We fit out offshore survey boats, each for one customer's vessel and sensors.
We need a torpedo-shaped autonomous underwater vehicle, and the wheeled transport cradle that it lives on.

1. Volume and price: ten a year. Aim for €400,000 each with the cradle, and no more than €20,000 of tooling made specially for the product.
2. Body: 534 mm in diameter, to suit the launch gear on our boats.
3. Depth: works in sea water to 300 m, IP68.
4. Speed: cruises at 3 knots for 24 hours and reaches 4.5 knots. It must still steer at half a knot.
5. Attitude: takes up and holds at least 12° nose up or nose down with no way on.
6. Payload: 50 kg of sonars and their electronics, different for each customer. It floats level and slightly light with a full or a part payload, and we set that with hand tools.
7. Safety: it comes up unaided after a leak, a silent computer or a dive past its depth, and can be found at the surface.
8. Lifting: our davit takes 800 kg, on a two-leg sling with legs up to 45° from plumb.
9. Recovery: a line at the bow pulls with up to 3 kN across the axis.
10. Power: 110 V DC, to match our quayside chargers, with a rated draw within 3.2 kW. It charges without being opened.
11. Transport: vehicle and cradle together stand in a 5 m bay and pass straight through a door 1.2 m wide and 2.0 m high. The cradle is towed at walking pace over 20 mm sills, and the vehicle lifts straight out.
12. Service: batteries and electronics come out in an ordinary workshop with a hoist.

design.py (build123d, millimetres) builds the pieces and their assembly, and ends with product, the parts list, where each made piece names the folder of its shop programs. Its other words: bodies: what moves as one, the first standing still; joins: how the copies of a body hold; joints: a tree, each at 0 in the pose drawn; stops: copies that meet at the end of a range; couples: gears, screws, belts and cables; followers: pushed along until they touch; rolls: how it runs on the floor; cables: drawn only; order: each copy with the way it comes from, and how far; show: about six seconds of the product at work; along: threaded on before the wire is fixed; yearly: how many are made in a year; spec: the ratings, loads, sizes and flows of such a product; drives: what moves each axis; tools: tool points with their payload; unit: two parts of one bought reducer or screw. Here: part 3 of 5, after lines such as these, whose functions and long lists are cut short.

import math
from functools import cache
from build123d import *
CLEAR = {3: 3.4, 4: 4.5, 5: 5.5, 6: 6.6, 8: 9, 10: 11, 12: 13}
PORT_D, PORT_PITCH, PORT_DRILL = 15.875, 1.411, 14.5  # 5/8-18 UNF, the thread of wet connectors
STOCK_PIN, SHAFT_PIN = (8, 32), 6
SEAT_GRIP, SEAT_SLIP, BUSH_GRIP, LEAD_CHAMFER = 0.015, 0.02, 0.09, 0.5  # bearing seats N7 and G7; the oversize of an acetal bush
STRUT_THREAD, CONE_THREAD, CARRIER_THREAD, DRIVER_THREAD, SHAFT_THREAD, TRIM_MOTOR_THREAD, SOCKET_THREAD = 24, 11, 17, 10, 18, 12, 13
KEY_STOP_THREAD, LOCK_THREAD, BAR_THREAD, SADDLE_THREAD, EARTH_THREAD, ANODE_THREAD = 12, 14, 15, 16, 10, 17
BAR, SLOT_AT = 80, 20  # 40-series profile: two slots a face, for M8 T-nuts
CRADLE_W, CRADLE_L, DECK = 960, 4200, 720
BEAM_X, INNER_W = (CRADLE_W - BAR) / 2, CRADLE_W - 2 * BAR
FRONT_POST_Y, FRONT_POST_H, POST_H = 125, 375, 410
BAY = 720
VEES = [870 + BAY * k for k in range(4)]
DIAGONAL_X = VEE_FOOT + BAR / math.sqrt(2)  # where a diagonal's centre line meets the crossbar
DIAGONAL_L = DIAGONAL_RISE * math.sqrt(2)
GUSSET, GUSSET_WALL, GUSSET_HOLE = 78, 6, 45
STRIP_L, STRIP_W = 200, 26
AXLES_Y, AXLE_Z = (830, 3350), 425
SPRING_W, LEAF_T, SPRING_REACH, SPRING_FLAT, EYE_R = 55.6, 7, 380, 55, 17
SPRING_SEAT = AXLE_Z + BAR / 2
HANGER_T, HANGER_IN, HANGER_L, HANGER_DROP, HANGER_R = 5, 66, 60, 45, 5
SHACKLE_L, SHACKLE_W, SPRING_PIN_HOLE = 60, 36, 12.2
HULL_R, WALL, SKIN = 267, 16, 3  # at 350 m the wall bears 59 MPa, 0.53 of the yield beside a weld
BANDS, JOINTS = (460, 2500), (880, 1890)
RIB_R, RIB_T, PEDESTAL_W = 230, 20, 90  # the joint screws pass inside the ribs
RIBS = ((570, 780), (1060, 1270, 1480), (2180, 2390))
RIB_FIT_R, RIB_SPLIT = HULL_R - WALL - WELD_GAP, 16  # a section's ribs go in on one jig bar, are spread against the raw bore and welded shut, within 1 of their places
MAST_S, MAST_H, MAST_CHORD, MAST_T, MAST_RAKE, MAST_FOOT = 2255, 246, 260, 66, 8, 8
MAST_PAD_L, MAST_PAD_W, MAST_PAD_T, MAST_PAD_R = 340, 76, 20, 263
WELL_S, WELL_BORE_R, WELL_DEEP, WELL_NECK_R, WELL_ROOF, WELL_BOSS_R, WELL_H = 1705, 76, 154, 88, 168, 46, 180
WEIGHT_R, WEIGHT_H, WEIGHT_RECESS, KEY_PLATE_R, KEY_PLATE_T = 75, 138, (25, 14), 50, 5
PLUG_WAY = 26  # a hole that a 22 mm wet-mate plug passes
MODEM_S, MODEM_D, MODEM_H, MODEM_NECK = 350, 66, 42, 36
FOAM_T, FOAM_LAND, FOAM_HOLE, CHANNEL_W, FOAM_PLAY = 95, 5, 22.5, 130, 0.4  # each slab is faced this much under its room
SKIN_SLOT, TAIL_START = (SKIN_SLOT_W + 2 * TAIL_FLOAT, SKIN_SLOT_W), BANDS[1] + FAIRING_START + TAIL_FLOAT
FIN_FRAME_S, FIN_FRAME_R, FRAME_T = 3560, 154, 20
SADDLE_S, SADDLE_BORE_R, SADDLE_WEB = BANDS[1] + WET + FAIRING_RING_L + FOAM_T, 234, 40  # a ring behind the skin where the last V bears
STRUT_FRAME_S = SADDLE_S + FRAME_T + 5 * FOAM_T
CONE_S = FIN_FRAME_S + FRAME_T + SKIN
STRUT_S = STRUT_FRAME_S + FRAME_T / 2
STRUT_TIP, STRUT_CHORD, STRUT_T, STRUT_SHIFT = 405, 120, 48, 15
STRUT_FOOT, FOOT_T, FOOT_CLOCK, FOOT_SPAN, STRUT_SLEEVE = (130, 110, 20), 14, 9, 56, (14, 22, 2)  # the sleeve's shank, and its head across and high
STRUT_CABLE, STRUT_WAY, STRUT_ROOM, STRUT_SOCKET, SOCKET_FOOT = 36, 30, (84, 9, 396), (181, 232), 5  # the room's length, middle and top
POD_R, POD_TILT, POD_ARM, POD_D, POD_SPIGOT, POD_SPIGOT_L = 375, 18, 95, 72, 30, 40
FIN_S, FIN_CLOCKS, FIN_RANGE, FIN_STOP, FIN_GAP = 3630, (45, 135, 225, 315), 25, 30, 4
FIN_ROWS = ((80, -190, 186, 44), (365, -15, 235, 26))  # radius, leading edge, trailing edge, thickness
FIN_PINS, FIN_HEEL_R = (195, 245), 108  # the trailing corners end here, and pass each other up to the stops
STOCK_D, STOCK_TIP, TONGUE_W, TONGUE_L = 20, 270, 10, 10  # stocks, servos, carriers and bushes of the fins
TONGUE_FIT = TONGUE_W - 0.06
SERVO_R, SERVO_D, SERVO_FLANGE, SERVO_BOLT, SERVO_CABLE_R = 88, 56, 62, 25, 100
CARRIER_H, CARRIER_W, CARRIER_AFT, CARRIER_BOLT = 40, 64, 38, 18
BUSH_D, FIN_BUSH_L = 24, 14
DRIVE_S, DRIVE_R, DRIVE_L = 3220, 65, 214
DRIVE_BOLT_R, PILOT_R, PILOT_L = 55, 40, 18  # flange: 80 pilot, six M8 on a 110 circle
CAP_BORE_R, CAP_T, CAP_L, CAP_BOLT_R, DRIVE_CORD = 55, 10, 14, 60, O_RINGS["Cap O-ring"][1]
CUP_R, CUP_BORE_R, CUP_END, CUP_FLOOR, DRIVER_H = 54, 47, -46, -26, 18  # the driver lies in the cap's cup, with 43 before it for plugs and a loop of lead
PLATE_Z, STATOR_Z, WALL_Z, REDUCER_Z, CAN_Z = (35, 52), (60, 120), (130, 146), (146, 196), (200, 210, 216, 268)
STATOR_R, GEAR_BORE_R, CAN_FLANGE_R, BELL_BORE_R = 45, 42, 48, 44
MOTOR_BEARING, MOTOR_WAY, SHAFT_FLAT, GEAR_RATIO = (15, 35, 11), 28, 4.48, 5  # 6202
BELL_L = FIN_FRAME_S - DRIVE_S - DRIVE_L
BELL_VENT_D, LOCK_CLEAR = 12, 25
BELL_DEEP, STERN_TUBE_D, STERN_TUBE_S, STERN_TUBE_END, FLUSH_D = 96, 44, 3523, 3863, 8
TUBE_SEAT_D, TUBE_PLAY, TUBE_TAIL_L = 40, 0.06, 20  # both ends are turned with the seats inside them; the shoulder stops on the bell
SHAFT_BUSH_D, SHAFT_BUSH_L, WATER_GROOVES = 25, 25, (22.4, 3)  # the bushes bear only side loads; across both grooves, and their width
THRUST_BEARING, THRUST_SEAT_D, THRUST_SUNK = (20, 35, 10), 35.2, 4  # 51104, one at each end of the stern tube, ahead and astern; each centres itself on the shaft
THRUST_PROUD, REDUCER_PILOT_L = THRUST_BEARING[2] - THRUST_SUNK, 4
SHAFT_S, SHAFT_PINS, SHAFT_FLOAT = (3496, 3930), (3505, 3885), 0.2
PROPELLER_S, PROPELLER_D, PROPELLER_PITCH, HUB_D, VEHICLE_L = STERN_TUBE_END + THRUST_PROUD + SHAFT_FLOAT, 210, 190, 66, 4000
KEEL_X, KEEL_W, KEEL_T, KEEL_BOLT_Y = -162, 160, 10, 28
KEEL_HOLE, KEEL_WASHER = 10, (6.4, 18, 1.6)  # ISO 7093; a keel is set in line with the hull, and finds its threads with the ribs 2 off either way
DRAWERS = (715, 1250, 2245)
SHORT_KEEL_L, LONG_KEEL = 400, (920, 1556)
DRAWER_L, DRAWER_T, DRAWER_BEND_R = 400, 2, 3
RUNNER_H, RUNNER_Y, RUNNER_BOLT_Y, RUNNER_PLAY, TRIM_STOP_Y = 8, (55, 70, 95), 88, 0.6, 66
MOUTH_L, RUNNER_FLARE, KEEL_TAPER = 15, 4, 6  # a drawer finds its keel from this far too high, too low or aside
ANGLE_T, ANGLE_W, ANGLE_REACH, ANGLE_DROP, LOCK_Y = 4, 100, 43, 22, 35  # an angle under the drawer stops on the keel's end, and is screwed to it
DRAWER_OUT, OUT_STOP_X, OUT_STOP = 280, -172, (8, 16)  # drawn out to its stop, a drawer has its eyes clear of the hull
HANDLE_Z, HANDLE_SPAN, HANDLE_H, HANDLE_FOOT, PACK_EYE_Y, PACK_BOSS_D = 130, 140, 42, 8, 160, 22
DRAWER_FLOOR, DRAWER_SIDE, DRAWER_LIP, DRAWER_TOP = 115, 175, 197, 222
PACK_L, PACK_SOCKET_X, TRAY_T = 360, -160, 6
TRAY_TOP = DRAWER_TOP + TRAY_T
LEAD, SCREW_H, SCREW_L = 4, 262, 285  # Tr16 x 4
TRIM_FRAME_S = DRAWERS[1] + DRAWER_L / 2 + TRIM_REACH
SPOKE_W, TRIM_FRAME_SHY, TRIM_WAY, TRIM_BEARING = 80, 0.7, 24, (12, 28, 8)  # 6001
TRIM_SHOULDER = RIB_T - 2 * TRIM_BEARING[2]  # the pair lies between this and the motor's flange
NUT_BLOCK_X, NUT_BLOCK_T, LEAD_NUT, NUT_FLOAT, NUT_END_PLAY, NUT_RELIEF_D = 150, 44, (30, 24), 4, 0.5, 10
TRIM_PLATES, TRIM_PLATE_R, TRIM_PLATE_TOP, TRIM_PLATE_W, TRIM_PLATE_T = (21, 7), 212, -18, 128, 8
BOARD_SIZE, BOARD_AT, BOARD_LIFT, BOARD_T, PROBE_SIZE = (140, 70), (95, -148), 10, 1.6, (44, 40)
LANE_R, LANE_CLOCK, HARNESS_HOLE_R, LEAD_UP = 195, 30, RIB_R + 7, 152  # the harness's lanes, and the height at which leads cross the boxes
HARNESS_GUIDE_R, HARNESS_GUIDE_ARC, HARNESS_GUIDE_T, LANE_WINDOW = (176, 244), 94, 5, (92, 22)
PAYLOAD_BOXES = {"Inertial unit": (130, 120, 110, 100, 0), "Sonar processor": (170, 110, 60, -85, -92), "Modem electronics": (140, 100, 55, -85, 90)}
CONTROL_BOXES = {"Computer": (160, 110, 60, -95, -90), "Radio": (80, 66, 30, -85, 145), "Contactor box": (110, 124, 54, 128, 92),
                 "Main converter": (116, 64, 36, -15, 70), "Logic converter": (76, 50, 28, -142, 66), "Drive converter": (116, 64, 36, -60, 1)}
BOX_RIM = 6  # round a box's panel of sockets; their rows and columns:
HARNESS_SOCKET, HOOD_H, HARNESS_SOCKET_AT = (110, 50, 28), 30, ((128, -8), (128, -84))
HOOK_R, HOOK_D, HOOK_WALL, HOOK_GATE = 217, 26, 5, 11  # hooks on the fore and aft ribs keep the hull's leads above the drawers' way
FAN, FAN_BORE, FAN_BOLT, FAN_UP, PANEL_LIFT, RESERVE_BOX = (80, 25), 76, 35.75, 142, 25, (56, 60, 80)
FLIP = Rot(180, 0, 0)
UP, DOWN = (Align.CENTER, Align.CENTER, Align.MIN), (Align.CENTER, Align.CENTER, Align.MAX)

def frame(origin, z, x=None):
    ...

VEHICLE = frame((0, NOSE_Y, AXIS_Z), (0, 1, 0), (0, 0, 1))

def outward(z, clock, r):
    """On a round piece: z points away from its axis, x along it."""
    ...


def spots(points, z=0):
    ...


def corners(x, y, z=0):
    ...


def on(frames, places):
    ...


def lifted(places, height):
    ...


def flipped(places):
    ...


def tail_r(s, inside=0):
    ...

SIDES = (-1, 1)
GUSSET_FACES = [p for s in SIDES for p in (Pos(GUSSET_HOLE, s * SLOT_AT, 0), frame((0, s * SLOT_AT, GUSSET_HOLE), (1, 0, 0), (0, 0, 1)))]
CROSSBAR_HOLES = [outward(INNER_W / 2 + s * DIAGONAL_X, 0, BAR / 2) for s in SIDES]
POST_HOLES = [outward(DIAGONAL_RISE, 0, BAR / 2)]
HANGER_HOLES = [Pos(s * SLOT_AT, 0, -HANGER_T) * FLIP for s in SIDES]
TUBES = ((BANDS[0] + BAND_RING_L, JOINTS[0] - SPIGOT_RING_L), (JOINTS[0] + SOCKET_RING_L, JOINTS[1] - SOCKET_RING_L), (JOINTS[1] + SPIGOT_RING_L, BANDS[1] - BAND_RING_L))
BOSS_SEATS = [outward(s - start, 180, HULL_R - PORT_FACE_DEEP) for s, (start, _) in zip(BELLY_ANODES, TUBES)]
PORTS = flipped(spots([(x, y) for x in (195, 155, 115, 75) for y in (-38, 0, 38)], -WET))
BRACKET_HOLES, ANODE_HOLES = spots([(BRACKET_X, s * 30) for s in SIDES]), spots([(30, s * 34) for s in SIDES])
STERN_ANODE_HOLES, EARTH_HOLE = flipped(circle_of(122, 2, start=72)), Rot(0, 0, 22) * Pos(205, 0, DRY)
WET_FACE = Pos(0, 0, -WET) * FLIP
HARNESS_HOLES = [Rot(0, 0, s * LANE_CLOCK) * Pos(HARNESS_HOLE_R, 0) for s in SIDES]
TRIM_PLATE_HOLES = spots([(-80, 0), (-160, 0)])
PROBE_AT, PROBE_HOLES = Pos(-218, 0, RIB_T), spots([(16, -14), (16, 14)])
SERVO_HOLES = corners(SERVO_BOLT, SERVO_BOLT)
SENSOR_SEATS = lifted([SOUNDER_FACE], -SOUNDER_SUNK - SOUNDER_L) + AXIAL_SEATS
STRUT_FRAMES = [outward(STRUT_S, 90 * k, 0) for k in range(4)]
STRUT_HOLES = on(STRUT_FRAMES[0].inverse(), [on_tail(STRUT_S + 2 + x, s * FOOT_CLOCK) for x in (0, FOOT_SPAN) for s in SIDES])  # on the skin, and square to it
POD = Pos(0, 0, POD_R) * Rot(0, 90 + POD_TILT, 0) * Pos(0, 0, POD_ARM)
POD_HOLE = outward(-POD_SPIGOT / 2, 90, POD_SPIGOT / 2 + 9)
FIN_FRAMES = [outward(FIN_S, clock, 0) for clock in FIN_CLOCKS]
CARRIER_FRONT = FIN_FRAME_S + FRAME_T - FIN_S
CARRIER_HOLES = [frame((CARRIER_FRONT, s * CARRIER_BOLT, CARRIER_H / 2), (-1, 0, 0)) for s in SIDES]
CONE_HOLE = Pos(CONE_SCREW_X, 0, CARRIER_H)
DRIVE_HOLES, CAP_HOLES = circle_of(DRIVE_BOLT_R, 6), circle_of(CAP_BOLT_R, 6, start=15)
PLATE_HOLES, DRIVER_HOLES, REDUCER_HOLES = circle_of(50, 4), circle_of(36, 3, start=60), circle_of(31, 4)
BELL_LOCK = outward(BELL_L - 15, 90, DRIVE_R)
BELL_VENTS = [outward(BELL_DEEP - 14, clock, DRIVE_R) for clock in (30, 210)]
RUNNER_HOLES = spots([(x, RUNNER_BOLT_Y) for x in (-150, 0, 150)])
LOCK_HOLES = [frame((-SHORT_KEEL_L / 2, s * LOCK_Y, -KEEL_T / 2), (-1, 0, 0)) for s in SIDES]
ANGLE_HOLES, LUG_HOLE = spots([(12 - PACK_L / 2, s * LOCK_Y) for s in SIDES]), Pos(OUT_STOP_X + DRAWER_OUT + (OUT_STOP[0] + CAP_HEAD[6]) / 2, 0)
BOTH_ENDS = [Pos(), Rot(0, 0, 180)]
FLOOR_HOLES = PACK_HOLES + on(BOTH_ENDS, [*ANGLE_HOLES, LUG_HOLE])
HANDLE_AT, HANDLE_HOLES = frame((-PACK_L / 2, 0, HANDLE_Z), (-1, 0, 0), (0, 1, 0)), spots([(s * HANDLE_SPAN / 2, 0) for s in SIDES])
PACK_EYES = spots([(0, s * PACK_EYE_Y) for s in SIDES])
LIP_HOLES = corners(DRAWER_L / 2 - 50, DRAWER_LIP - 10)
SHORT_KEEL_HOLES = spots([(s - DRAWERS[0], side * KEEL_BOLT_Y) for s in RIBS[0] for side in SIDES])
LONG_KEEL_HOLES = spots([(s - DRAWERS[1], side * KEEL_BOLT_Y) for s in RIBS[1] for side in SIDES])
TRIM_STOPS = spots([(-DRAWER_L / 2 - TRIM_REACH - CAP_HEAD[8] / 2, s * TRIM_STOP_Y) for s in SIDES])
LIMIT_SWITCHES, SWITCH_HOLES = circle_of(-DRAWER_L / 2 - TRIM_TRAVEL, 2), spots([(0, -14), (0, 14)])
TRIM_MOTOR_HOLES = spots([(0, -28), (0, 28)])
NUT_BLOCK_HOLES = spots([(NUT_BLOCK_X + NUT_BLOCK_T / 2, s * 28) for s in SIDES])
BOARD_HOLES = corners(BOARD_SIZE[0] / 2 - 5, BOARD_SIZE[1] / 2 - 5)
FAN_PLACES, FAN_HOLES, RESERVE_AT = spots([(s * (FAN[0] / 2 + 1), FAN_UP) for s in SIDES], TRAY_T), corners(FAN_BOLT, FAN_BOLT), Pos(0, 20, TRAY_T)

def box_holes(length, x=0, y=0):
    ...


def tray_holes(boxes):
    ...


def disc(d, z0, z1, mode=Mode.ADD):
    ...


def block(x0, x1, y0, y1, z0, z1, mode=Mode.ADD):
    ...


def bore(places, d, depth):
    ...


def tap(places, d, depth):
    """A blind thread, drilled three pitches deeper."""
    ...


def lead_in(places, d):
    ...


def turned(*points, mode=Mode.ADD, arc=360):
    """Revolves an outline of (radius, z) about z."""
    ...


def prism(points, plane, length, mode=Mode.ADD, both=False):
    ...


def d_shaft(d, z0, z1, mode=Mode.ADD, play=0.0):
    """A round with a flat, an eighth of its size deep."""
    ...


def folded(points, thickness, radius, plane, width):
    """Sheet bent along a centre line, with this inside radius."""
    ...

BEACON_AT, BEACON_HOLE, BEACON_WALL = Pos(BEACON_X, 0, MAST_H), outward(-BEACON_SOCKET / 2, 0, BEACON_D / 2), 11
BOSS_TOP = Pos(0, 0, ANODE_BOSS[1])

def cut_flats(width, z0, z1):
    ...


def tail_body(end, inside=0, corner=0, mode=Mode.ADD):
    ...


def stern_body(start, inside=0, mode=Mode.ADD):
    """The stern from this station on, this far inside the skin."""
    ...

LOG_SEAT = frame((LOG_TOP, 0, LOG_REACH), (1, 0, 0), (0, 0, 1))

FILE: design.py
def foil(z, nose, tail, thick):
    """A symmetric NACA section with a blunt trailing edge."""
    shares = [(1 - math.cos(math.pi * k / 14)) / 2 for k in range(15)]
    half = [(nose + (tail - nose) * t, 5 * thick * (0.2969 * math.sqrt(t) - 0.126 * t - 0.3516 * t**2 + 0.2843 * t**3 - 0.1036 * t**4) + 1.5 * t) for t in shares]
    with BuildSketch(Plane.XY.offset(z)) as section:
        with BuildLine():
            Spline(*half[::-1], *[(x, -y) for x, y in half[1:]])
            Line((tail, -half[-1][1]), half[-1])
        make_face()
    return section.sketch


FIN_HALF = 20
FIN_HOLES = [outward(z, 90, FIN_HALF) for z in FIN_PINS]


def make_fin():
    with BuildPart() as hull:
        stern_body(FIN_S - 250, -FIN_GAP)
    with BuildPart() as fin:
        loft([foil(*row) for row in FIN_ROWS], ruled=True)
        add(outward(FIN_S, 0, 0).inverse() * hull.part, mode=Mode.SUBTRACT)
        split(bisect_by=Plane.XY.offset(FIN_HEEL_R))
        disc(STOCK_D + 0.3, 0, STOCK_TIP + 1, Mode.SUBTRACT)
        bore(FIN_HOLES, STOCK_PIN[0], 2 * FIN_HALF)
    return fin.part


STOCK_ROOT, STOP_Z = SERVO_R - TONGUE_L + 0.5, SERVO_R + CARRIER_H / 2
STOCK_HOLES = [outward(z, 90, STOCK_D / 2) for z in (STOP_Z, *FIN_PINS)]


def make_stock():
    r = STOCK_D / 2 - 0.03
    with BuildPart() as stock:
        turned((0, STOCK_ROOT), (r - 1, STOCK_ROOT), (r, STOCK_ROOT + 1), (r, STOCK_TIP - 1), (r - 1, STOCK_TIP), (0, STOCK_TIP))
        cut_flats(TONGUE_FIT, STOCK_ROOT, SERVO_R + 0.5)
        bore(STOCK_HOLES, STOCK_PIN[0], STOCK_D)
    return stock.part


# Both ends of the stop pin meet the ends of this slot
STOP_SLOT = (STOCK_PIN[1] * math.sin(math.radians(FIN_STOP)) + STOCK_PIN[0] * math.cos(math.radians(FIN_STOP)), STOCK_PIN[0] + 0.3)


def make_fin_carrier():
    with BuildPart() as carrier:
        block(CARRIER_FRONT, CARRIER_AFT, -CARRIER_W / 2, CARRIER_W / 2, 0, CARRIER_H)
        disc(BUSH_D, 0, CARRIER_H, Mode.SUBTRACT)
        lead_in([FLIP, Pos(0, 0, CARRIER_H)], BUSH_D)
        with BuildSketch(Plane(frame((0, CARRIER_W / 2, CARRIER_H / 2), (0, 1, 0), (1, 0, 0)))):
            SlotOverall(*STOP_SLOT)
        extrude(amount=-CARRIER_W, mode=Mode.SUBTRACT)
        bore(lifted(SERVO_HOLES, CARRIER_H), CLEAR[4], CARRIER_H)
        tap(CARRIER_HOLES, 8, CARRIER_THREAD)
        tap([CONE_HOLE], 5, CONE_THREAD)
    return carrier.part


def make_fin_bush():
    """Shut in between the stop pin and the servo or the cone; its bore closes by the grip."""
    r, inside = (BUSH_D + BUSH_GRIP) / 2, STOCK_D / 2 + 0.08
    with BuildPart() as bush:
        turned((inside, 0), (r - 0.5, 0), (r, 0.5), (r, FIN_BUSH_L), (inside, FIN_BUSH_L))
    return bush.part


def make_shaft_bush():
    r, inside = (SHAFT_BUSH_D + BUSH_GRIP) / 2, STOCK_D / 2 + 0.12
    with BuildPart() as bush:
        turned((inside, 0), (r, 0), (r, SHAFT_BUSH_L - 0.5), (r - 0.5, SHAFT_BUSH_L), (inside, SHAFT_BUSH_L))
        Box(*WATER_GROOVES, SHAFT_BUSH_L, align=UP, mode=Mode.SUBTRACT)
    return bush.part


def make_strut():
    """A hollow upright on a foot, with a round head and an arm that leans down to the thruster. The thruster's plug passes through it on the bench."""
    low, (room_l, room_x, room_top) = tail_r(STRUT_S) - 25, STRUT_ROOM
    with BuildPart() as hull:
        tail_body(CONE_S)
    with BuildPart() as foot:
        tail_body(CONE_S, 0.3 - FOOT_T)
        with BuildSketch(Plane(STRUT_FRAMES[1])):
            with Locations((STRUT_SHIFT, 0)):
                RectangleRounded(*STRUT_FOOT)
        extrude(amount=STRUT_TIP, mode=Mode.INTERSECT)
    with BuildPart() as room:
        with BuildSketch(Plane.XY.offset(low)):
            with Locations((room_x, 0)):
                SlotOverall(room_l, STRUT_WAY)
        extrude(amount=room_top - low)
        fillet(room.edges().group_by(Axis.Z)[-1], STRUT_WAY / 2 - 2)
    with BuildPart() as strut:
        with BuildSketch(Plane.XY.offset(low)):
            with Locations((STRUT_SHIFT, 0)):
                SlotOverall(STRUT_CHORD, STRUT_T)
        extrude(amount=STRUT_TIP - low)
        fillet(strut.edges().group_by(Axis.Z)[-1], STRUT_T / 2 - 2)
        with Locations(POD):
            Cone(STRUT_T / 2 - 6, POD_D / 2, POD_ARM - 25, align=DOWN)
        add(STRUT_FRAMES[1].inverse() * foot.part)
        with Locations(*lifted(STRUT_HOLES, FOOT_T)):
            Cylinder(STRUT_SLEEVE[1] / 2 + 0.5, FOOT_T / 2, align=DOWN)
        add(STRUT_FRAMES[1].inverse() * hull.part, mode=Mode.SUBTRACT)
        add(room.part, mode=Mode.SUBTRACT)
        bore([POD], POD_SPIGOT + 0.4, POD_SPIGOT_L + 0.5)
        bore([POD], PLUG_WAY, POD_ARM - 25)
        lead_in([POD], POD_SPIGOT + 0.4)
        bore(on(POD, [POD_HOLE]), CLEAR[6], 10)
        bore(on(POD, lifted([POD_HOLE], 20)), 12.6, 20)
        bore(lifted(STRUT_HOLES, FOOT_T), STRUT_SLEEVE[0] + 0.2, FOOT_T + 1)
    return strut.part


DUCT_Z, DUCT_R = (270, 345), (52, 62)
THRUSTER_HOLE = outward(-POD_SPIGOT / 2, 90, POD_SPIGOT / 2)


def make_thruster():
    (front, back), (inside, outside) = DUCT_Z, DUCT_R
    with BuildPart() as thruster:
        turned((0, -POD_SPIGOT_L), (POD_SPIGOT / 2, -POD_SPIGOT_L), (POD_SPIGOT / 2, 0), (POD_D / 2, 0), (POD_D / 2, 205), (20, 285), (6.05, 285), (6.05, 262), (8, 262), (8, 256), (0, 256))
        turned((outside - 4, front), (outside, front + 6), (inside + 4, back), (inside, back), (inside, front + 14))
        for k in range(4):
            prism([(30, 215), (outside - 4, front + 2), (inside + 2, front + 14), (18, 275)], Plane.XZ.rotated((0, 0, 45 + 90 * k)), 2.5, both=True)
        bore([THRUSTER_HOLE], 6, 14)
    return thruster.part


def propeller_blades(count, z, hub_r, tip_r, pitch, chords, thick):
    sections = []
    for k, chord in enumerate(chords):
        r = hub_r - 5 + (tip_r - hub_r + 5) * k / (len(chords) - 1)
        with BuildSketch(Plane.YZ.offset(r)) as section:
            with Locations((0, z)):
                Ellipse(chord / 2, thick / 2 * (1 - 0.7 * k / (len(chords) - 1)), rotation=-math.degrees(math.atan(pitch / (2 * math.pi * r))))
        sections.append(section.sketch)
    for k in range(count):
        loft([Rot(0, 0, 360 * k / count) * section for section in sections])


def make_thruster_propeller():
    with BuildPart() as propeller:
        turned((0, 256.05), (7.9, 256.05), (7.9, 261.95), (6, 261.95), (6, 286), (19, 286), (19, 322), (8, 345), (0, 345))
        propeller_blades(3, 305, 19, DUCT_R[0] - 5, 90, (22, 36, 40, 28), 6)
    return propeller.part


# ================================================================ main drive
HOUSING_TAPS = [(flipped(CAP_HOLES), 5, 13), (flipped(lifted(PLATE_HOLES, PLATE_Z[1])), 4, 9), (lifted(DRIVE_HOLES, DRIVE_L), 8, 19)]


def make_drive_housing():
    seat, way = (MOTOR_BEARING[1] - SEAT_GRIP) / 2, MOTOR_WAY / 2
    with BuildPart() as housing:
        turned((CAP_BORE_R + 1, 0), (DRIVE_R, 0), (DRIVE_R, DRIVE_L), (CAN_FLANGE_R, DRIVE_L), (CAN_FLANGE_R, CAN_Z[1]), (GEAR_BORE_R + 0.7, CAN_Z[1]), (GEAR_BORE_R, CAN_Z[1] - 2),
               (GEAR_BORE_R, WALL_Z[1]), (way, WALL_Z[1]), (way, WALL_Z[0] + MOTOR_BEARING[2]), (seat, WALL_Z[0] + MOTOR_BEARING[2]), (seat, WALL_Z[0] + 0.5), (seat + 0.5, WALL_Z[0]),
               (GEAR_BORE_R, WALL_Z[0]), (GEAR_BORE_R, STATOR_Z[1]), (STATOR_R, STATOR_Z[1]), (STATOR_R, PLATE_Z[1] + 0.5), (STATOR_R + 0.5, PLATE_Z[1]), (CAP_BORE_R, PLATE_Z[1]), (CAP_BORE_R, 3))
        bore(lifted(REDUCER_HOLES, WALL_Z[1]), CLEAR[5], WALL_Z[1] - WALL_Z[0])
        for holes in HOUSING_TAPS:
            tap(*holes)
    return housing.part


CAP_GROOVE = (CAP_BORE_R - 2.4, 5, 9)  # radius, from, to


def make_drive_cap():
    r, (groove, start, end) = CAP_BORE_R - 0.03, CAP_GROOVE
    with BuildPart() as cap:
        turned((0, CUP_END), (CUP_R - 2, CUP_END), (CUP_R, CUP_END + 2), (CUP_R, -CAP_T), (DRIVE_R, -CAP_T), (DRIVE_R, 0), (r, 0), (r, start), (groove, start), (groove, end), (r, end),
               (r, CAP_L - 1), (r - 1, CAP_L), (CUP_BORE_R, CAP_L), (CUP_BORE_R, CUP_FLOOR), (0, CUP_FLOOR))
        disc(PORT_D, CUP_END, CUP_FLOOR, Mode.SUBTRACT)
        bore(CAP_HOLES, CLEAR[5], CAP_T)
        tap(lifted(DRIVER_HOLES, CUP_FLOOR), 4, DRIVER_THREAD)
    return cap.part


PHASE_LEAD_R, PLATE_CABLE_D, PLATE_SEAT, PLATE_RELIEF = 36, 16, MOTOR_BEARING[2] + 0.2, 2
PLATE_CABLE = Rot(0, 0, 45) * Pos(PHASE_LEAD_R, 0, PLATE_Z[1])


def make_bearing_plate():
    """Its bearing floats; the housing's locates the rotor. Its closed front keeps the leads off the shaft."""
    (front, back), seat, r = PLATE_Z, (MOTOR_BEARING[1] + SEAT_SLIP) / 2, CAP_BORE_R - 0.03
    with BuildPart() as plate:
        turned((0, front), (r, front), (r, back - 0.5), (r - 0.5, back), (seat + 0.5, back), (seat, back - 0.5), (seat, back - PLATE_SEAT), (MOTOR_WAY / 2, back - PLATE_SEAT),
               (MOTOR_WAY / 2, back - PLATE_SEAT - PLATE_RELIEF), (0, back - PLATE_SEAT - PLATE_RELIEF))
        bore(lifted(PLATE_HOLES, back), CLEAR[4], back - front)
        bore([PLATE_CABLE], PLATE_CABLE_D, back - front)
    return plate.part


MOTOR_SHAFT = (PLATE_Z[1] - MOTOR_BEARING[2], WALL_Z[1] + 20)


def make_motor_shaft():
    (front, back), journal = MOTOR_SHAFT, MOTOR_BEARING[0] / 2 + 0.005
    with BuildPart() as shaft:
        turned((0, front), (journal - 0.5, front), (journal, front + 0.5), (journal, PLATE_Z[1]), (9.5, PLATE_Z[1]), (10.015, PLATE_Z[1] + 1), (10.015, STATOR_Z[1] - 2), (10.5, STATOR_Z[1] - 2),
               (10.5, WALL_Z[0]), (journal, WALL_Z[0]), (journal, WALL_Z[1] - 2), (5.98, WALL_Z[1] - 2), (5.98, back - 0.5), (5.5, back), (0, back))
        block(SHAFT_FLAT, 7, -7, 7, WALL_Z[1], back, Mode.SUBTRACT)
    return shaft.part


def make_motor_driver():
    """The motor's lead ends in an angled, keyed plug on its face."""
    with BuildPart() as driver:
        turned((12, 0), (44, 0), (44, DRIVER_H), (12, DRIVER_H))
        with Locations(Rot(0, 0, 135) * Pos(PHASE_LEAD_R, 0)):
            disc(14, DRIVER_H, DRIVER_H + 16)
        bore(lifted(DRIVER_HOLES, DRIVER_H), CLEAR[4], DRIVER_H)
    return driver.part


def make_reducer_case():
    """Its pilot enters the bore that is turned with the motor's bearing seat."""
    (front, back), pilot = REDUCER_Z, MOTOR_WAY / 2 - 0.01
    with BuildPart() as case:
        turned((11.05, front - REDUCER_PILOT_L), (pilot - LEAD_CHAMFER, front - REDUCER_PILOT_L), (pilot, front - REDUCER_PILOT_L + LEAD_CHAMFER), (pilot, front),
               (40, front), (40, back), (16.05, back), (16.05, back - 8), (20.05, back - 8), (20.05, front + 23), (13.05, front + 23), (13.05, front + 4), (11.05, front + 4))
        bore(flipped(lifted(REDUCER_HOLES, front)), 5, 12)
    return case.part


def make_reducer_input():
    front = REDUCER_Z[0]
    with BuildPart() as sun:
        turned((0, front + 0.5), (11, front + 0.5), (11, front + 4.05), (13, front + 4.05), (13, front + 22.9), (0, front + 22.9))
        d_shaft(12, front, front + 21, Mode.SUBTRACT)
    return sun.part


INNER_ROTOR_Z = (216, 256)


def make_reducer_output():
    front, back = REDUCER_Z
    with BuildPart() as output:
        turned((0, front + 23.05), (20, front + 23.05), (20, back - 8.05), (16, back - 8.05), (16, back), (11, back), (11, INNER_ROTOR_Z[0]), (0, INNER_ROTOR_Z[0]))
        d_shaft(16, INNER_ROTOR_Z[0], INNER_ROTOR_Z[1] - 6, play=0.01)
        bore([Pos(0, 0, INNER_ROTOR_Z[1] - 6)], 6, 14)
    return output.part

def make_inner_rotor():
    front, back = INNER_ROTOR_Z
    with BuildPart() as rotor:
        turned((3.3, front), (27, front), (27, back), (3.3, back))
        d_shaft(16, front, back - 5.5, Mode.SUBTRACT)
    return rotor.part


CAN_GROOVE = (GEAR_BORE_R - 2.4, 202, 206)


def make_coupling_can():
    (front, flange, face, end), r, (groove, start, stop) = CAN_Z, GEAR_BORE_R - 0.03, CAN_GROOVE
    with BuildPart() as can:
        turned((28.5, front), (r, front), (r, start), (groove, start), (groove, stop), (r, stop), (r, flange), (CAN_FLANGE_R - 0.05, flange), (CAN_FLANGE_R - 0.05, face),
               (30.5, face), (30.5, end), (0, end), (0, end - 3), (28.5, end - 3))
    return can.part


def make_outer_rotor():
    end = STERN_TUBE_S - DRIVE_S - THRUST_PROUD - SHAFT_FLOAT
    with BuildPart() as rotor:
        turned((32, 219), (41, 219), (41, 277), (20, 277), (20, end), (10.02, end), (10.02, SHAFT_S[0] - DRIVE_S), (0, SHAFT_S[0] - DRIVE_S), (0, 271), (32, 271))
        bore([outward(SHAFT_PINS[0] - DRIVE_S, 45, 25)], SHAFT_PIN, 50)
    return rotor.part


def make_coupling_bell():
    lip, tube = CAN_Z[2] - DRIVE_L, TUBE_SEAT_D / 2
    with BuildPart() as bell:
        turned((CAN_FLANGE_R, 0), (DRIVE_R, 0), (DRIVE_R, BELL_L), (PILOT_R - 0.03, BELL_L), (PILOT_R - 0.03, BELL_L + PILOT_L - 1), (PILOT_R - 1, BELL_L + PILOT_L),
               (tube + 1, BELL_L + PILOT_L), (tube, BELL_L + PILOT_L - 1), (tube, BELL_DEEP), (BELL_BORE_R, BELL_DEEP), (BELL_BORE_R, lip), (CAN_FLANGE_R, lip))
        bore(lifted(DRIVE_HOLES, BELL_L), CLEAR[8], BELL_L)
        bore(BELL_VENTS, BELL_VENT_D, 25)
        bore([BELL_LOCK], CLEAR[8], LOCK_CLEAR)
        bore([BELL_LOCK], 8, 47)
    return bell.part


STERN_TUBE_L, STERN_TUBE_WALL, TUBE_SEAT_L = STERN_TUBE_END - STERN_TUBE_S, 10.5, FIN_FRAME_S + PILOT_L - STERN_TUBE_S
THRUST_SEATS = lifted([FLIP, Pos(0, 0, STERN_TUBE_L)], -THRUST_SUNK)
FLUSH_HOLES = [outward(STERN_TUBE_L * k / 4, 90, STERN_TUBE_D / 2) for k in (1, 3)]


def make_stern_tube():
    seat, r, tail = (TUBE_SEAT_D - TUBE_PLAY) / 2, STERN_TUBE_D / 2, STERN_TUBE_L - TUBE_TAIL_L
    with BuildPart() as tube:
        turned((0, 0), (seat - LEAD_CHAMFER, 0), (seat, LEAD_CHAMFER), (seat, TUBE_SEAT_L), (r, TUBE_SEAT_L), (r, tail), (seat, tail),
               (seat, STERN_TUBE_L - LEAD_CHAMFER), (seat - LEAD_CHAMFER, STERN_TUBE_L), (0, STERN_TUBE_L))
        disc(STERN_TUBE_D - 2 * STERN_TUBE_WALL, 0, STERN_TUBE_L, Mode.SUBTRACT)
        bore(lifted(THRUST_SEATS, THRUST_SUNK), THRUST_SEAT_D, THRUST_SUNK)
        lead_in(lifted(THRUST_SEATS, THRUST_SUNK), THRUST_SEAT_D)
        bore(THRUST_SEATS, SHAFT_BUSH_D, SHAFT_BUSH_L + 1)
        lead_in(THRUST_SEATS, SHAFT_BUSH_D)
        bore(FLUSH_HOLES, FLUSH_D, STERN_TUBE_D)
    return tube.part


SHAFT_L, SHAFT_CHAMFER = SHAFT_S[1] - SHAFT_S[0], 1
SHAFT_HOLES = [outward(s - SHAFT_S[0], 45, STOCK_D / 2) for s in SHAFT_PINS]


def make_propeller_shaft():
    with BuildPart() as shaft:
        disc(STOCK_D, 0, SHAFT_L)
        chamfer(shaft.edges().filter_by(GeomType.CIRCLE), SHAFT_CHAMFER)
        bore(SHAFT_HOLES, SHAFT_PIN, STOCK_D)
        tap([Pos(0, 0, SHAFT_L)], 8, SHAFT_THREAD)
    return shaft.part


def make_propeller():
    length = SHAFT_S[1] + 0.5 - PROPELLER_S
    with BuildPart() as propeller:
        turned((0, 0), (HUB_D / 2 + 5, 0), (HUB_D / 2 - 4, length), (0, length))
        propeller_blades(4, length / 2 + 2, HUB_D / 2 - 4, PROPELLER_D / 2 - 1, PROPELLER_PITCH, (40, 62, 76, 68, 24), 11)
        disc(STOCK_D + 0.04, 0, length, Mode.SUBTRACT)
        bore([outward(SHAFT_PINS[1] - PROPELLER_S, 45, 40)], SHAFT_PIN, 80)
    return propeller.part


SPINNER_L, SPINNER_SEAT, SPINNER_BORE = VEHICLE_L - SHAFT_S[1] - 0.5, 20, 17


def make_spinner():
    with BuildPart() as spinner:
        with BuildSketch(Plane.XZ):
            with BuildLine():
                Polyline((10, SPINNER_L), (SPINNER_BORE / 2, SPINNER_L), (SPINNER_BORE / 2, SPINNER_SEAT), (CLEAR[8] / 2, SPINNER_SEAT), (CLEAR[8] / 2, 0), (HUB_D / 2 - 4, 0))
                RadiusArc((HUB_D / 2 - 4, 0), (10, SPINNER_L), -190)
            make_face()
        revolve(axis=Axis.Z)
    return spinner.part


# ================================================================ batteries, trim and electronics (x aft, z up from the keel's top)
def keel_bar(start, end):
    half = [(start, KEEL_W / 2 - KEEL_TAPER), (start + MOUTH_L, KEEL_W / 2), (end, KEEL_W / 2)]
    prism(half + [(x, -y) for x, y in half[::-1]], Plane.XY.offset(-KEEL_T), KEEL_T)


def make_short_keel():
    with BuildPart() as keel:
        keel_bar(-SHORT_KEEL_L / 2, SHORT_KEEL_L / 2)
        bore(SHORT_KEEL_HOLES, KEEL_HOLE, KEEL_T)
        bore([Pos(OUT_STOP_X, 0)], OUT_STOP[0], KEEL_T)
        tap(LOCK_HOLES, 5, LOCK_THREAD)
    return keel.part


ANGLE_X, ANGLE_Z = -(SHORT_KEEL_L + ANGLE_T) / 2, RUNNER_H - ANGLE_T / 2
ANGLE_LINE = [(ANGLE_REACH - SHORT_KEEL_L / 2, ANGLE_Z), (ANGLE_X, ANGLE_Z), (ANGLE_X, -ANGLE_DROP)]
ANGLE_NOTCH = (2 * (ANGLE_LINE[0][0] - OUT_STOP_X), OUT_STOP[0] + 4)


def make_lock_angle():
    with BuildPart() as angle:
        folded(ANGLE_LINE, ANGLE_T, ANGLE_T, Plane.XZ, ANGLE_W)
        with BuildSketch():
            with Locations((ANGLE_LINE[0][0], 0)):
                SlotCenterToCenter(*ANGLE_NOTCH)
        extrude(amount=RUNNER_H, mode=Mode.SUBTRACT)
        bore(lifted(ANGLE_HOLES, RUNNER_H), CLEAR[6], ANGLE_T)
        bore(lifted(LOCK_HOLES, ANGLE_T), CLEAR[5], ANGLE_T)
    return angle.part


def make_drawer_stop():
    """Its tip stands in the way of the drawer's lug; four turns back let the drawer pass."""
    d, length = OUT_STOP
    with BuildPart() as screw:
        turned((0, -length), (d / 2 - 0.4, -length), (d / 2, 0.4 - length), (d / 2, 0), (15, 0), (15, 5.4), (14.4, 6), (0, 6))
    return screw.part


def make_handle():
    end, leg = HANDLE_SPAN / 2 + 10, HANDLE_SPAN / 2 - 10
    half = [(leg - 10, HANDLE_H - 10), (leg - 10, 0), (end, 0), (end, HANDLE_FOOT), (leg, HANDLE_FOOT), (leg, HANDLE_H)]
    with BuildPart() as handle:
        with BuildSketch(Plane.XZ) as outline:
            Polygon(*half, *[(-x, z) for x, z in half[::-1]], align=None)
            fillet(outline.vertices().filter_by(lambda v: v.Y > 2 * HANDLE_FOOT), 10)
        extrude(amount=11, both=True)
        bore(lifted(HANDLE_HOLES, HANDLE_FOOT), CLEAR[6], HANDLE_FOOT)
    return handle.part


EYE_BOLT = (8, 13)


def make_eye_bolt():
    with BuildPart() as bolt:
        turned((0, -EYE_BOLT[1]), (EYE_BOLT[0] / 2, -EYE_BOLT[1]), (EYE_BOLT[0] / 2, 0), (10, 0), (10, 3), (6, 7), (0, 7))
        with Locations(Pos(0, 0, 18.5) * Rot(90, 0, 0)):
            Torus(14, 4)
    return bolt.part


LONG_KEEL_X = [s - DRAWERS[1] for s in LONG_KEEL]
LONG_KEEL_BORES = [(LONG_KEEL_HOLES, KEEL_HOLE), (LIMIT_SWITCHES, 8)]
LONG_KEEL_TAPS = [(TRIM_STOPS, 8), (on(LIMIT_SWITCHES, SWITCH_HOLES), 3)]


def make_long_keel():
    with BuildPart() as keel:
        keel_bar(*LONG_KEEL_X)
        for places, d in LONG_KEEL_BORES + LONG_KEEL_TAPS:
            bore(places, d, KEEL_T)
    return keel.part


RUNNER_SECTION = [(RUNNER_Y[0], 0), (KEEL_W / 2 + RUNNER_PLAY, 0), (KEEL_W / 2 + RUNNER_PLAY, -KEEL_T - RUNNER_PLAY), (RUNNER_Y[1], -KEEL_T - RUNNER_PLAY),
                  (RUNNER_Y[1], -KEEL_T - RUNNER_H), (RUNNER_Y[2], -KEEL_T - RUNNER_H), (RUNNER_Y[2], RUNNER_H), (RUNNER_Y[0], RUNNER_H)]


def make_runner():
    with BuildPart() as runner:
        prism(RUNNER_SECTION, Plane.YZ, DRAWER_L / 2, both=True)
        bore(lifted(RUNNER_HOLES, RUNNER_H), CLEAR[6], KEEL_T + 2 * RUNNER_H)
        for side in SIDES:
            end, throat, low = side * DRAWER_L / 2, side * (DRAWER_L / 2 - MOUTH_L), -KEEL_T - RUNNER_PLAY
            prism([(throat, 0), (end, RUNNER_FLARE), (end, low - RUNNER_FLARE), (throat, low)], Plane.XZ.offset(-KEEL_W / 2 - RUNNER_PLAY), KEEL_W / 2, Mode.SUBTRACT)
    return runner.part


DRAWER_KNEE = RUNNER_H + DRAWER_SIDE - DRAWER_FLOOR
DRAWER_LINE = [(DRAWER_FLOOR, RUNNER_H + DRAWER_T / 2), (DRAWER_SIDE, DRAWER_KNEE + DRAWER_T / 2), (DRAWER_SIDE, DRAWER_TOP - DRAWER_T / 2), (DRAWER_LIP, DRAWER_TOP - DRAWER_T / 2)]
DRAWER_VENTS, DRAWER_VENT_D = [(x, z) for x in range(-150, 151, 75) for z in (115, 170)], 20


def make_drawer():
    with BuildPart() as drawer:
        folded([(-y, z) for y, z in DRAWER_LINE[::-1]] + DRAWER_LINE, DRAWER_T, DRAWER_BEND_R, Plane.YZ, DRAWER_L)
        bore(lifted(FLOOR_HOLES, RUNNER_H + DRAWER_T), CLEAR[6], DRAWER_T)
        bore(lifted(LIP_HOLES, DRAWER_TOP), CLEAR[5], DRAWER_T)
        bore([frame((x, DRAWER_LIP, z), (0, 1, 0)) for x, z in DRAWER_VENTS], DRAWER_VENT_D, 2 * DRAWER_LIP)
    return drawer.part


PACK_TAPS = flipped(lifted(FLOOR_HOLES, RUNNER_H + DRAWER_T)) + on(on(BOTH_ENDS, [HANDLE_AT]), HANDLE_HOLES)


def make_battery():
    floor = RUNNER_H + DRAWER_T
    half = [(DRAWER_FLOOR - 4, floor), (DRAWER_SIDE - 3, DRAWER_KNEE + 3), (DRAWER_SIDE - 3, DRAWER_TOP - 4)]
    with BuildPart() as pack:
        prism(half + [(-y, z) for y, z in half[::-1]], Plane.YZ, PACK_L / 2, both=True)
        with Locations((PACK_SOCKET_X, 0, DRAWER_TOP - 4)):
            Cylinder(13, 22, align=UP)
        with Locations(*PACK_EYES):
            disc(PACK_BOSS_D, DRAWER_TOP - 4, TRAY_TOP)
        bore(PACK_TAPS, 6, 15)
        bore(lifted(PACK_EYES, TRAY_TOP), EYE_BOLT[0], 16)
    return pack.part


def tray(taps):
    with BuildPart() as plate:
        with BuildSketch():
            RectangleRounded(DRAWER_L, 2 * DRAWER_LIP, 8)
            with Locations((PACK_SOCKET_X, 0)):
                Circle(16, mode=Mode.SUBTRACT)
            with Locations(*PACK_EYES):
                Circle(PACK_BOSS_D / 2 + 1, mode=Mode.SUBTRACT)
        extrude(amount=-TRAY_T)
        for places, d in ((LIP_HOLES, 5), *taps):
            bore(places, d, TRAY_T)
    return plate.part


PAYLOAD_TAPS = [(tray_holes(PAYLOAD_BOXES), 5)]
TRIM_LID_TAPS = [(NUT_BLOCK_HOLES, 6)]
CONTROL_HOLES = tray_holes(CONTROL_BOXES) + [p for at in HARNESS_SOCKET_AT for p in box_holes(HARNESS_SOCKET[0], *at)]
CONTROL_TAPS = [(CONTROL_HOLES, 5), (on(Pos(*BOARD_AT), BOARD_HOLES), 3)]


def make_payload_tray():
    return tray(PAYLOAD_TAPS)


def make_trim_lid():
    return tray(TRIM_LID_TAPS)


def make_control_tray():
    return tray(CONTROL_TAPS)


def make_box(length, width, height, *_):
    """A boxed unit with a foot at each end and a panel of sockets on top."""
    with BuildPart() as unit:
        with BuildSketch():
            RectangleRounded(length, width, 4)
        extrude(amount=height - 6)
        Box(length + 28, width * 0.6, 4, align=UP)
        Box(length - 2 * BOX_RIM, width - 2 * BOX_RIM, height, align=UP)
        bore(lifted(box_holes(length), 4), CLEAR[5], 4)
    return unit.part


def make_harness_socket():
    length, width, height = HARNESS_SOCKET
    return make_box(length, width, height + 6)


def make_harness_plug():
    """The hood, over the socket's inserts; its two levers are left undrawn"""
    length, width, _ = HARNESS_SOCKET
    with BuildPart() as hood:
        with BuildSketch():
            RectangleRounded(length, width, 4)
        extrude(amount=HOOD_H)
        fillet(hood.edges().group_by(Axis.Z)[-1], 3)
        Box(length - 2 * BOX_RIM + 0.2, width - 2 * BOX_RIM + 0.2, 6.2, align=UP, mode=Mode.SUBTRACT)
    return hood.part


PANEL_TAPS = [(on(FAN_PLACES, FAN_HOLES), 4), (on(RESERVE_AT, box_holes(RESERVE_BOX[0])), 5)]


def make_fan_panel():
    """It stands on spacers at the battery's inner end."""
    with BuildPart() as panel:
        with BuildSketch():
            with Locations((0, -15)):
                RectangleRounded(2 * FAN[0] + 8, FAN_UP + FAN[0] / 2 + 19, 6, align=(Align.CENTER, Align.MIN))
        extrude(amount=TRAY_T)
        bore(FAN_PLACES, FAN_BORE, TRAY_T)
        bore(lifted(HANDLE_HOLES, TRAY_T), CLEAR[6], TRAY_T)
        for places, d in PANEL_TAPS:
            bore(places, d, TRAY_T)
    return panel.part


def make_fan():
    """Frame, hub and guard; the impeller is left undrawn"""
    across, thick = FAN
    with BuildPart() as fan:
        with BuildSketch():
            RectangleRounded(across, across, 4)
            Circle(FAN_BORE / 2, mode=Mode.SUBTRACT)
            Circle(16)
        extrude(amount=thick)
        with Locations((0, 0, thick)):
            with GridLocations(10, 0, 7, 1):
                Box(2, across - 1, 2, align=DOWN)
        bore(lifted(FAN_HOLES, thick), CLEAR[4], thick)
    return fan.part


def circuit_board(size, holes):
    with BuildPart() as board:
        with BuildSketch():
            RectangleRounded(*size, 3)
        extrude(amount=BOARD_T)
        bore(lifted(holes, BOARD_T), 3.2, BOARD_T)
    return board.part


def make_safety_board():
    return circuit_board(BOARD_SIZE, BOARD_HOLES)


def make_leak_probe():
    return circuit_board(PROBE_SIZE, PROBE_HOLES)


def make_limit_switch():
    with BuildPart() as switch:
        Box(16, 36, 3, align=UP)
        Box(16, 20, 6, align=UP)
        bore(lifted(SWITCH_HOLES, 3), CLEAR[3], 3)
    return switch.part


SCREW_AXIS = Pos(KEEL_X + SCREW_H, 0)
TRIM_SEAT, TRIM_MOTOR_TAPS = TRIM_BEARING[1] - SEAT_GRIP, on(SCREW_AXIS, lifted(TRIM_MOTOR_HOLES, RIB_T))


def trim_frame_outline():
    """It stands on the bilge like the keel's ribs, with room above; its sides are split, and are spread against the bore."""
    with BuildSketch() as outline:
        with Locations((-TRIM_FRAME_SHY, 0)):
            Circle(RIB_FIT_R - TRIM_FRAME_SHY)
        Circle(RIB_R, mode=Mode.SUBTRACT)
        Rectangle(RIB_R + RIB_FIT_R, SPOKE_W)
        fillet(outline.vertices().filter_by(lambda v: abs(v.Y) > 1), 10)
        Rectangle(RIB_SPLIT / 2, 2 * HULL_R, mode=Mode.SUBTRACT)
        Rectangle(RIB_SPLIT, SPOKE_W)
    return outline.sketch


def make_trim_frame():
    """A rib with an upright spoke, which takes the lead screw's thrust into the hull at both its ends."""
    back = lifted([SCREW_AXIS], RIB_T)
    with BuildPart() as rib:
        extrude(trim_frame_outline(), RIB_T)
        bore(back, TRIM_WAY, RIB_T)
        bore(back, TRIM_SEAT, RIB_T - TRIM_SHOULDER)
        lead_in(back, TRIM_SEAT)
        tap(TRIM_MOTOR_TAPS, 5, TRIM_MOTOR_THREAD)
    return rib.part


def make_harness_guide():
    """It hangs from a rib and keeps the leads in their lanes, clear of the sliding battery."""
    inner, outer = HARNESS_GUIDE_R
    reach = 2 * outer
    with BuildPart() as guide:
        with BuildSketch() as outline:
            Circle(outer)
            Circle(inner, mode=Mode.SUBTRACT)
            Polygon((0, 0), *[(reach, s * reach * math.tan(math.radians(HARNESS_GUIDE_ARC / 2))) for s in SIDES], align=None, mode=Mode.INTERSECT)
            fillet(outline.vertices().filter_by(lambda v: abs(v.Y) > 1), 6)
            with Locations(*[Rot(0, 0, s * LANE_CLOCK) * Pos(LANE_R - 1.5, 0) for s in SIDES]):
                SlotOverall(*LANE_WINDOW, rotation=90, mode=Mode.SUBTRACT)
        extrude(amount=HARNESS_GUIDE_T)
        bore(lifted(HARNESS_HOLES, HARNESS_GUIDE_T), CLEAR[4], HARNESS_GUIDE_T)
    return guide.part


def make_harness_hook():
    """The leads are laid in one by one through its gate, and tied. Its origin is its screw."""
    x, r = HOOK_R - HARNESS_HOLE_R, HOOK_D / 2 + HOOK_WALL
    with BuildPart() as hook:
        with BuildSketch():
            with Locations((x - r, 0)):
                RectangleRounded(r - x + 8, 2 * r, 10, align=(Align.MIN, Align.CENTER))
            with Locations((x, 0)):
                Circle(HOOK_D / 2, mode=Mode.SUBTRACT)
                Rectangle(HOOK_GATE, 2 * r, align=(Align.CENTER, Align.MIN), mode=Mode.SUBTRACT)
            Circle(CLEAR[4] / 2, mode=Mode.SUBTRACT)
        extrude(amount=HARNESS_GUIDE_T)
    return hook.part


def make_trim_plate():
    with BuildPart() as plate:
        with BuildSketch() as outline:
            Circle(TRIM_PLATE_R)
            with Locations((TRIM_PLATE_TOP, 0)):
                Rectangle(TRIM_PLATE_R, TRIM_PLATE_W, align=(Align.MAX, Align.CENTER), mode=Mode.INTERSECT)
            fillet(outline.vertices().filter_by(lambda v: abs(v.Y) > 1), 10)
        extrude(amount=TRIM_PLATE_T)
        bore(lifted(TRIM_PLATE_HOLES, TRIM_PLATE_T), CLEAR[10], TRIM_PLATE_T)
    return plate.part


# The trim drive's pieces lie along the lead screw: z aft, x up.
NUT_BLOCK = (TRAY_TOP - SCREW_H, 20, 36)  # foot, top, half width
NUT_BLOCK_BORES = [frame((NUT_BLOCK[1], p.position.Y, NUT_BLOCK_T / 2), (1, 0, 0)) for p in NUT_BLOCK_HOLES]


NUT_ROOM, SCREW_ROOM, NUT_POCKET_L = LEAD_NUT[0] / 2 + NUT_FLOAT, 8 + NUT_FLOAT, LEAD_NUT[1] + NUT_END_PLAY
NUT_RELIEFS = on(outward(NUT_BLOCK_T / 2, 0, NUT_BLOCK[1]), corners(NUT_POCKET_L / 2 - 3, NUT_ROOM - 3))


def make_nut_block():
    foot, top, half = NUT_BLOCK
    with BuildPart() as holder:
        block(foot, top, -half, half, 0, NUT_BLOCK_T)
        block(-NUT_ROOM, top, -NUT_ROOM, NUT_ROOM, (NUT_BLOCK_T - NUT_POCKET_L) / 2, (NUT_BLOCK_T + NUT_POCKET_L) / 2, Mode.SUBTRACT)
        bore(NUT_RELIEFS, NUT_RELIEF_D, top + NUT_ROOM)
        block(-SCREW_ROOM, top, -SCREW_ROOM, SCREW_ROOM, 0, NUT_BLOCK_T, Mode.SUBTRACT)
        bore(NUT_BLOCK_BORES, CLEAR[6], top - foot)
    return holder.part


def make_lead_nut():
    across, length = LEAD_NUT
    with BuildPart() as nut:
        Box(across, across, length, align=UP)
        disc(16.1, 0, length, Mode.SUBTRACT)
    return nut.part


def make_lead_screw():
    with BuildPart() as screw:
        disc(16, -SCREW_L, TRIM_SHOULDER)
        disc(TRIM_BEARING[0], TRIM_SHOULDER, RIB_T + 8)
        d_shaft(8, RIB_T + 8, RIB_T + 28, play=0.01)
    return screw.part


def make_trim_motor():
    with BuildPart() as case:
        turned((13, 0), (21, 0), (21, 130), (0, 130), (0, 38), (10, 38), (10, 32), (8.05, 32), (8.05, 12), (13, 12))
        with BuildSketch():
            SlotOverall(72, 44, rotation=90)
            Circle(13, mode=Mode.SUBTRACT)
        extrude(amount=6)
        bore(lifted(TRIM_MOTOR_HOLES, 6), CLEAR[5], 6)
    return case.part


def make_trim_output():
    with BuildPart() as output:
        turned((0, 11), (8, 11), (8, 32.05), (9.9, 32.05), (9.9, 37.95), (0, 37.95))
        d_shaft(8, 11, 29, Mode.SUBTRACT)
    return output.part


# ================================================================ where each copy stands
X, Y, Z = Vector(1, 0, 0), Vector(0, 1, 0), Vector(0, 0, 1)


def station(s):
    return VEHICLE * Pos(0, 0, s)


def way_of(place, local=Z):
    return (place * Pos(local)).position - place.position


def pick(items, which):
    return [items[k] for k in which]


def across_cradle(y, z):
    """A bar from starboard to port, with its x up."""
    return frame((-INNER_W / 2, y, z), X, Z)


BAR_Z = DECK - BAR / 2
BEAM_SIDES = [s * BEAM_X for s in SIDES]
GUSSETS = (
    [frame((x, y + s * BAR / 2, DECK), Z, s * Y) for y in (FRONT_POST_Y, *VEES) for x in BEAM_SIDES for s in SIDES]
    + [frame((x, y + BAY / 2 + s * (BAY - BAR) / 2, DECK + POST_H - BAR), -Z, -s * Y) for y in VEES[:-1] for x in BEAM_SIDES for s in SIDES]
    + [frame((s * INNER_W / 2, FRONT_POST_Y, DECK + FRONT_POST_H - BAR / 2), -Z, -s * X) for s in SIDES]
    + [frame((s * INNER_W / 2, y, BAR_Z), way * Y, -s * X) for y, way in [(BAR, 1)] + [(y - BAR / 2, -1) for y in (*VEES, CRADLE_L - BAR / 2)] for s in SIDES]
)
DIAGONALS = [frame((s * DIAGONAL_X, y, DECK), (s, 0, 1), (-s, 0, 1)) for y in VEES for s in SIDES]
CROSSBARS = [frame((-INNER_W / 2, y, BAR_Z), X, -Z) for y in VEES]
POSTS = [frame((s * BEAM_X, y, DECK), Z, s * X) for y in VEES for s in SIDES]
SPRINGS = [Pos(x, y, SPRING_SEAT) for y in AXLES_Y for x in BEAM_SIDES]
CASTORS = lifted(SPRINGS, -BAR / 2)
HANGERS = [Pos(x, y + s * SPRING_REACH, DECK - BAR) for y in AXLES_Y for x in BEAM_SIDES for s in SIDES]
SPRING_PINS = [frame(p.position - Z * HANGER_DROP, X, Z) for p in HANGERS]
SHACKLE_PINS = SPRING_PINS[1::2]
EYE_PINS = on(SHACKLE_PINS, [Pos(-SHACKLE_L, 0, 0)])
HANGER_OUT, SHACKLE_OUT = HANGER_IN / 2 + HANGER_T, SPRING_W / 2 + HANGER_T

SECTIONS = [station(start) for start, _ in TUBES]
BAND_JOINTS = [station(BANDS[0]), station(BANDS[1]) * FLIP]
BOLTED_JOINTS = [station(JOINTS[0]), station(JOINTS[1]) * FLIP]
WET_FACES = on(BAND_JOINTS, [WET_FACE])
BAND_HALVES = on(BAND_JOINTS, [Rot(0, 0, 270), Rot(0, 0, 90)])
RIB_PLACES = [station(s - RIB_T / 2) for ribs in RIBS for s in ribs]
PROBES = on(pick(RIB_PLACES, (0, 3, 5)), [PROBE_AT])
FORE_PORTS, AFT_PORTS = on(BAND_JOINTS[0], PORTS), on(BAND_JOINTS[1], PORTS)
MAST = VEHICLE * outward(MAST_S, 0, MAST_PAD_R + MAST_PAD_T)
WELL = VEHICLE * outward(WELL_S, 180, HULL_R) * FLIP
RELEASE = WELL * Pos(0, 0, WELL_H) * FLIP
KEELS = [VEHICLE * outward(s, 0, KEEL_X) for s in DRAWERS]
SHORT_KEELS = [KEELS[0], KEELS[2] * Rot(0, 0, 180)]
KEEL_SEATS = on(SHORT_KEELS, SHORT_KEEL_HOLES) + on(KEELS[1], LONG_KEEL_HOLES)
TRAYS = lifted(KEELS, TRAY_TOP)
TRIM = station(TRIM_FRAME_S) * SCREW_AXIS
NUT_BLOCK_AT = station(DRAWERS[1] + NUT_BLOCK_X) * SCREW_AXIS
HARNESS_GUIDES = lifted(RIB_PLACES[2:5], RIB_T)
TRIM_BEARINGS = [TRIM * Pos(0, 0, TRIM_SHOULDER + k * TRIM_BEARING[2]) for k in range(2)]
BOARD = TRAYS[2] * Pos(*BOARD_AT)
DRIVE = station(DRIVE_S)
BELL = DRIVE * Pos(0, 0, DRIVE_L)
MOTOR_BEARINGS = [DRIVE * Pos(0, 0, z) for z in (MOTOR_SHAFT[0], WALL_Z[0])]
FINS, STRUTS = on(VEHICLE, FIN_FRAMES), on(VEHICLE, STRUT_FRAMES)
CARRIERS, PODS = lifted(FINS, SERVO_R), on(STRUTS, [POD])
STRUT_FRAME, FIN_FRAME = station(STRUT_FRAME_S), station(FIN_FRAME_S)
MODEM = VEHICLE * outward(MODEM_S, 0, HULL_R)
MODEM_NUT_DEEP = HULL_R - math.sqrt((HULL_R - SKIN) ** 2 - (46 / math.sqrt(3)) ** 2)
SEATS = on(VEHICLE, SENSOR_SEATS)
SADDLE, HATCHES = station(SADDLE_S), on(station(TAIL_START), BOTH_ENDS)
TAIL_LAYERS = [SADDLE * Pos(0, 0, FRAME_T + FOAM_T * k) for k in range(5)]
LOG_BRACKET, KEY, BEACON = SADDLE * Pos(0, 0, FRAME_T), WELL * Pos(0, 0, WEIGHT_H), MAST * BEACON_AT
HANDLES = on([SHORT_KEELS[0], KEELS[1], SHORT_KEELS[1]], [HANDLE_AT])
THRUST_BEARINGS = on(station(STERN_TUBE_S), THRUST_SEATS)
LOG = LOG_BRACKET * LOG_SEAT
ANODE_BOSSES = [section * seat for section, seat in zip(SECTIONS, BOSS_SEATS)]
ANODES = on(WET_FACES, ANODE_HOLES) + on(FIN_FRAME, STERN_ANODE_HOLES) + on(ANODE_BOSSES, [BOSS_TOP])
HOOKS = on(RIB_PLACES[:2], lifted(HARNESS_HOLES, RIB_T)) + on(RIB_PLACES[5:], flipped(HARNESS_HOLES))
FAN_PANEL = KEELS[2] * HANDLE_AT * Pos(0, 0, PANEL_LIFT) * Rot(0, 0, 180)
FANS, RESERVE = on(FAN_PANEL, FAN_PLACES), FAN_PANEL * RESERVE_AT
HARNESS_SOCKETS = on(TRAYS[2], spots(HARNESS_SOCKET_AT))

PLACES = {
    "Beam": [frame((x, 0, BAR_Z), Y, X) for x in BEAM_SIDES],
    "End bar": [across_cradle(y, BAR_Z) for y in (BAR / 2, CRADLE_L - BAR / 2)],
    "Crossbar": CROSSBARS,
    "Front post": [Pos(x, FRONT_POST_Y, DECK) for x in BEAM_SIDES],
    "Post": POSTS,
    "Rail": [frame((x, y + BAR / 2, DECK + POST_H - BAR / 2), Y, X) for y in VEES[:-1] for x in BEAM_SIDES],
    "Top bar": [frame((-INNER_W / 2, FRONT_POST_Y, DECK + FRONT_POST_H - BAR / 4), X, Y)],
    "Axle bar": [frame((-CRADLE_W / 2, y, AXLE_Z + BAR / 4), X, Y) for y in AXLES_Y],
    "Diagonal": DIAGONALS,
    "Diagonal screw": on(CROSSBARS, CROSSBAR_HOLES) + on(POSTS, POST_HOLES),
    "Pad": [bar * outward(DIAGONAL_L / 2, 0, BAR / 2) * Rot(0, 0, 180 * (k % 2)) for k, bar in enumerate(DIAGONALS)],
    "Rub strip": [frame((s * CRADLE_W / 2, y + BAR / 2 + STRIP_L / 2 + 10, DECK + POST_H - SLOT_AT), s * X, Y) for y in VEES[:-1] for s in SIDES],
    "End cap": [frame((BEAM_X, 0, BAR_Z), -Y, X)] + [frame((x, CRADLE_L, BAR_Z), Y, X) for x in BEAM_SIDES],
    "Gusset": GUSSETS,
    "Gusset screw": lifted(on(GUSSETS, GUSSET_FACES), GUSSET_WALL),
    "T-nut": on(GUSSETS, GUSSET_FACES) + on(on(HANGERS, lifted(HANGER_HOLES, -HANGER_T)), [Rot(0, 0, 90)]),
    "Hanger": HANGERS,
    "Hanger screw": on(HANGERS, HANGER_HOLES),
    "Leaf spring": SPRINGS,
    "Shackle": on(SHACKLE_PINS, [Pos(-SHACKLE_L / 2, 0, SPRING_W / 2), Pos(-SHACKLE_L / 2, 0, -SHACKLE_OUT)]),
    "Shackle bush": lifted(SHACKLE_PINS, -SPRING_W / 2),
    "Spring bolt": lifted(SPRING_PINS, HANGER_OUT),
    "Shackle bolt": lifted(EYE_PINS, SHACKLE_OUT),
    "Spring nut": flipped(lifted(SPRING_PINS, -HANGER_OUT) + lifted(EYE_PINS, -SHACKLE_OUT)),
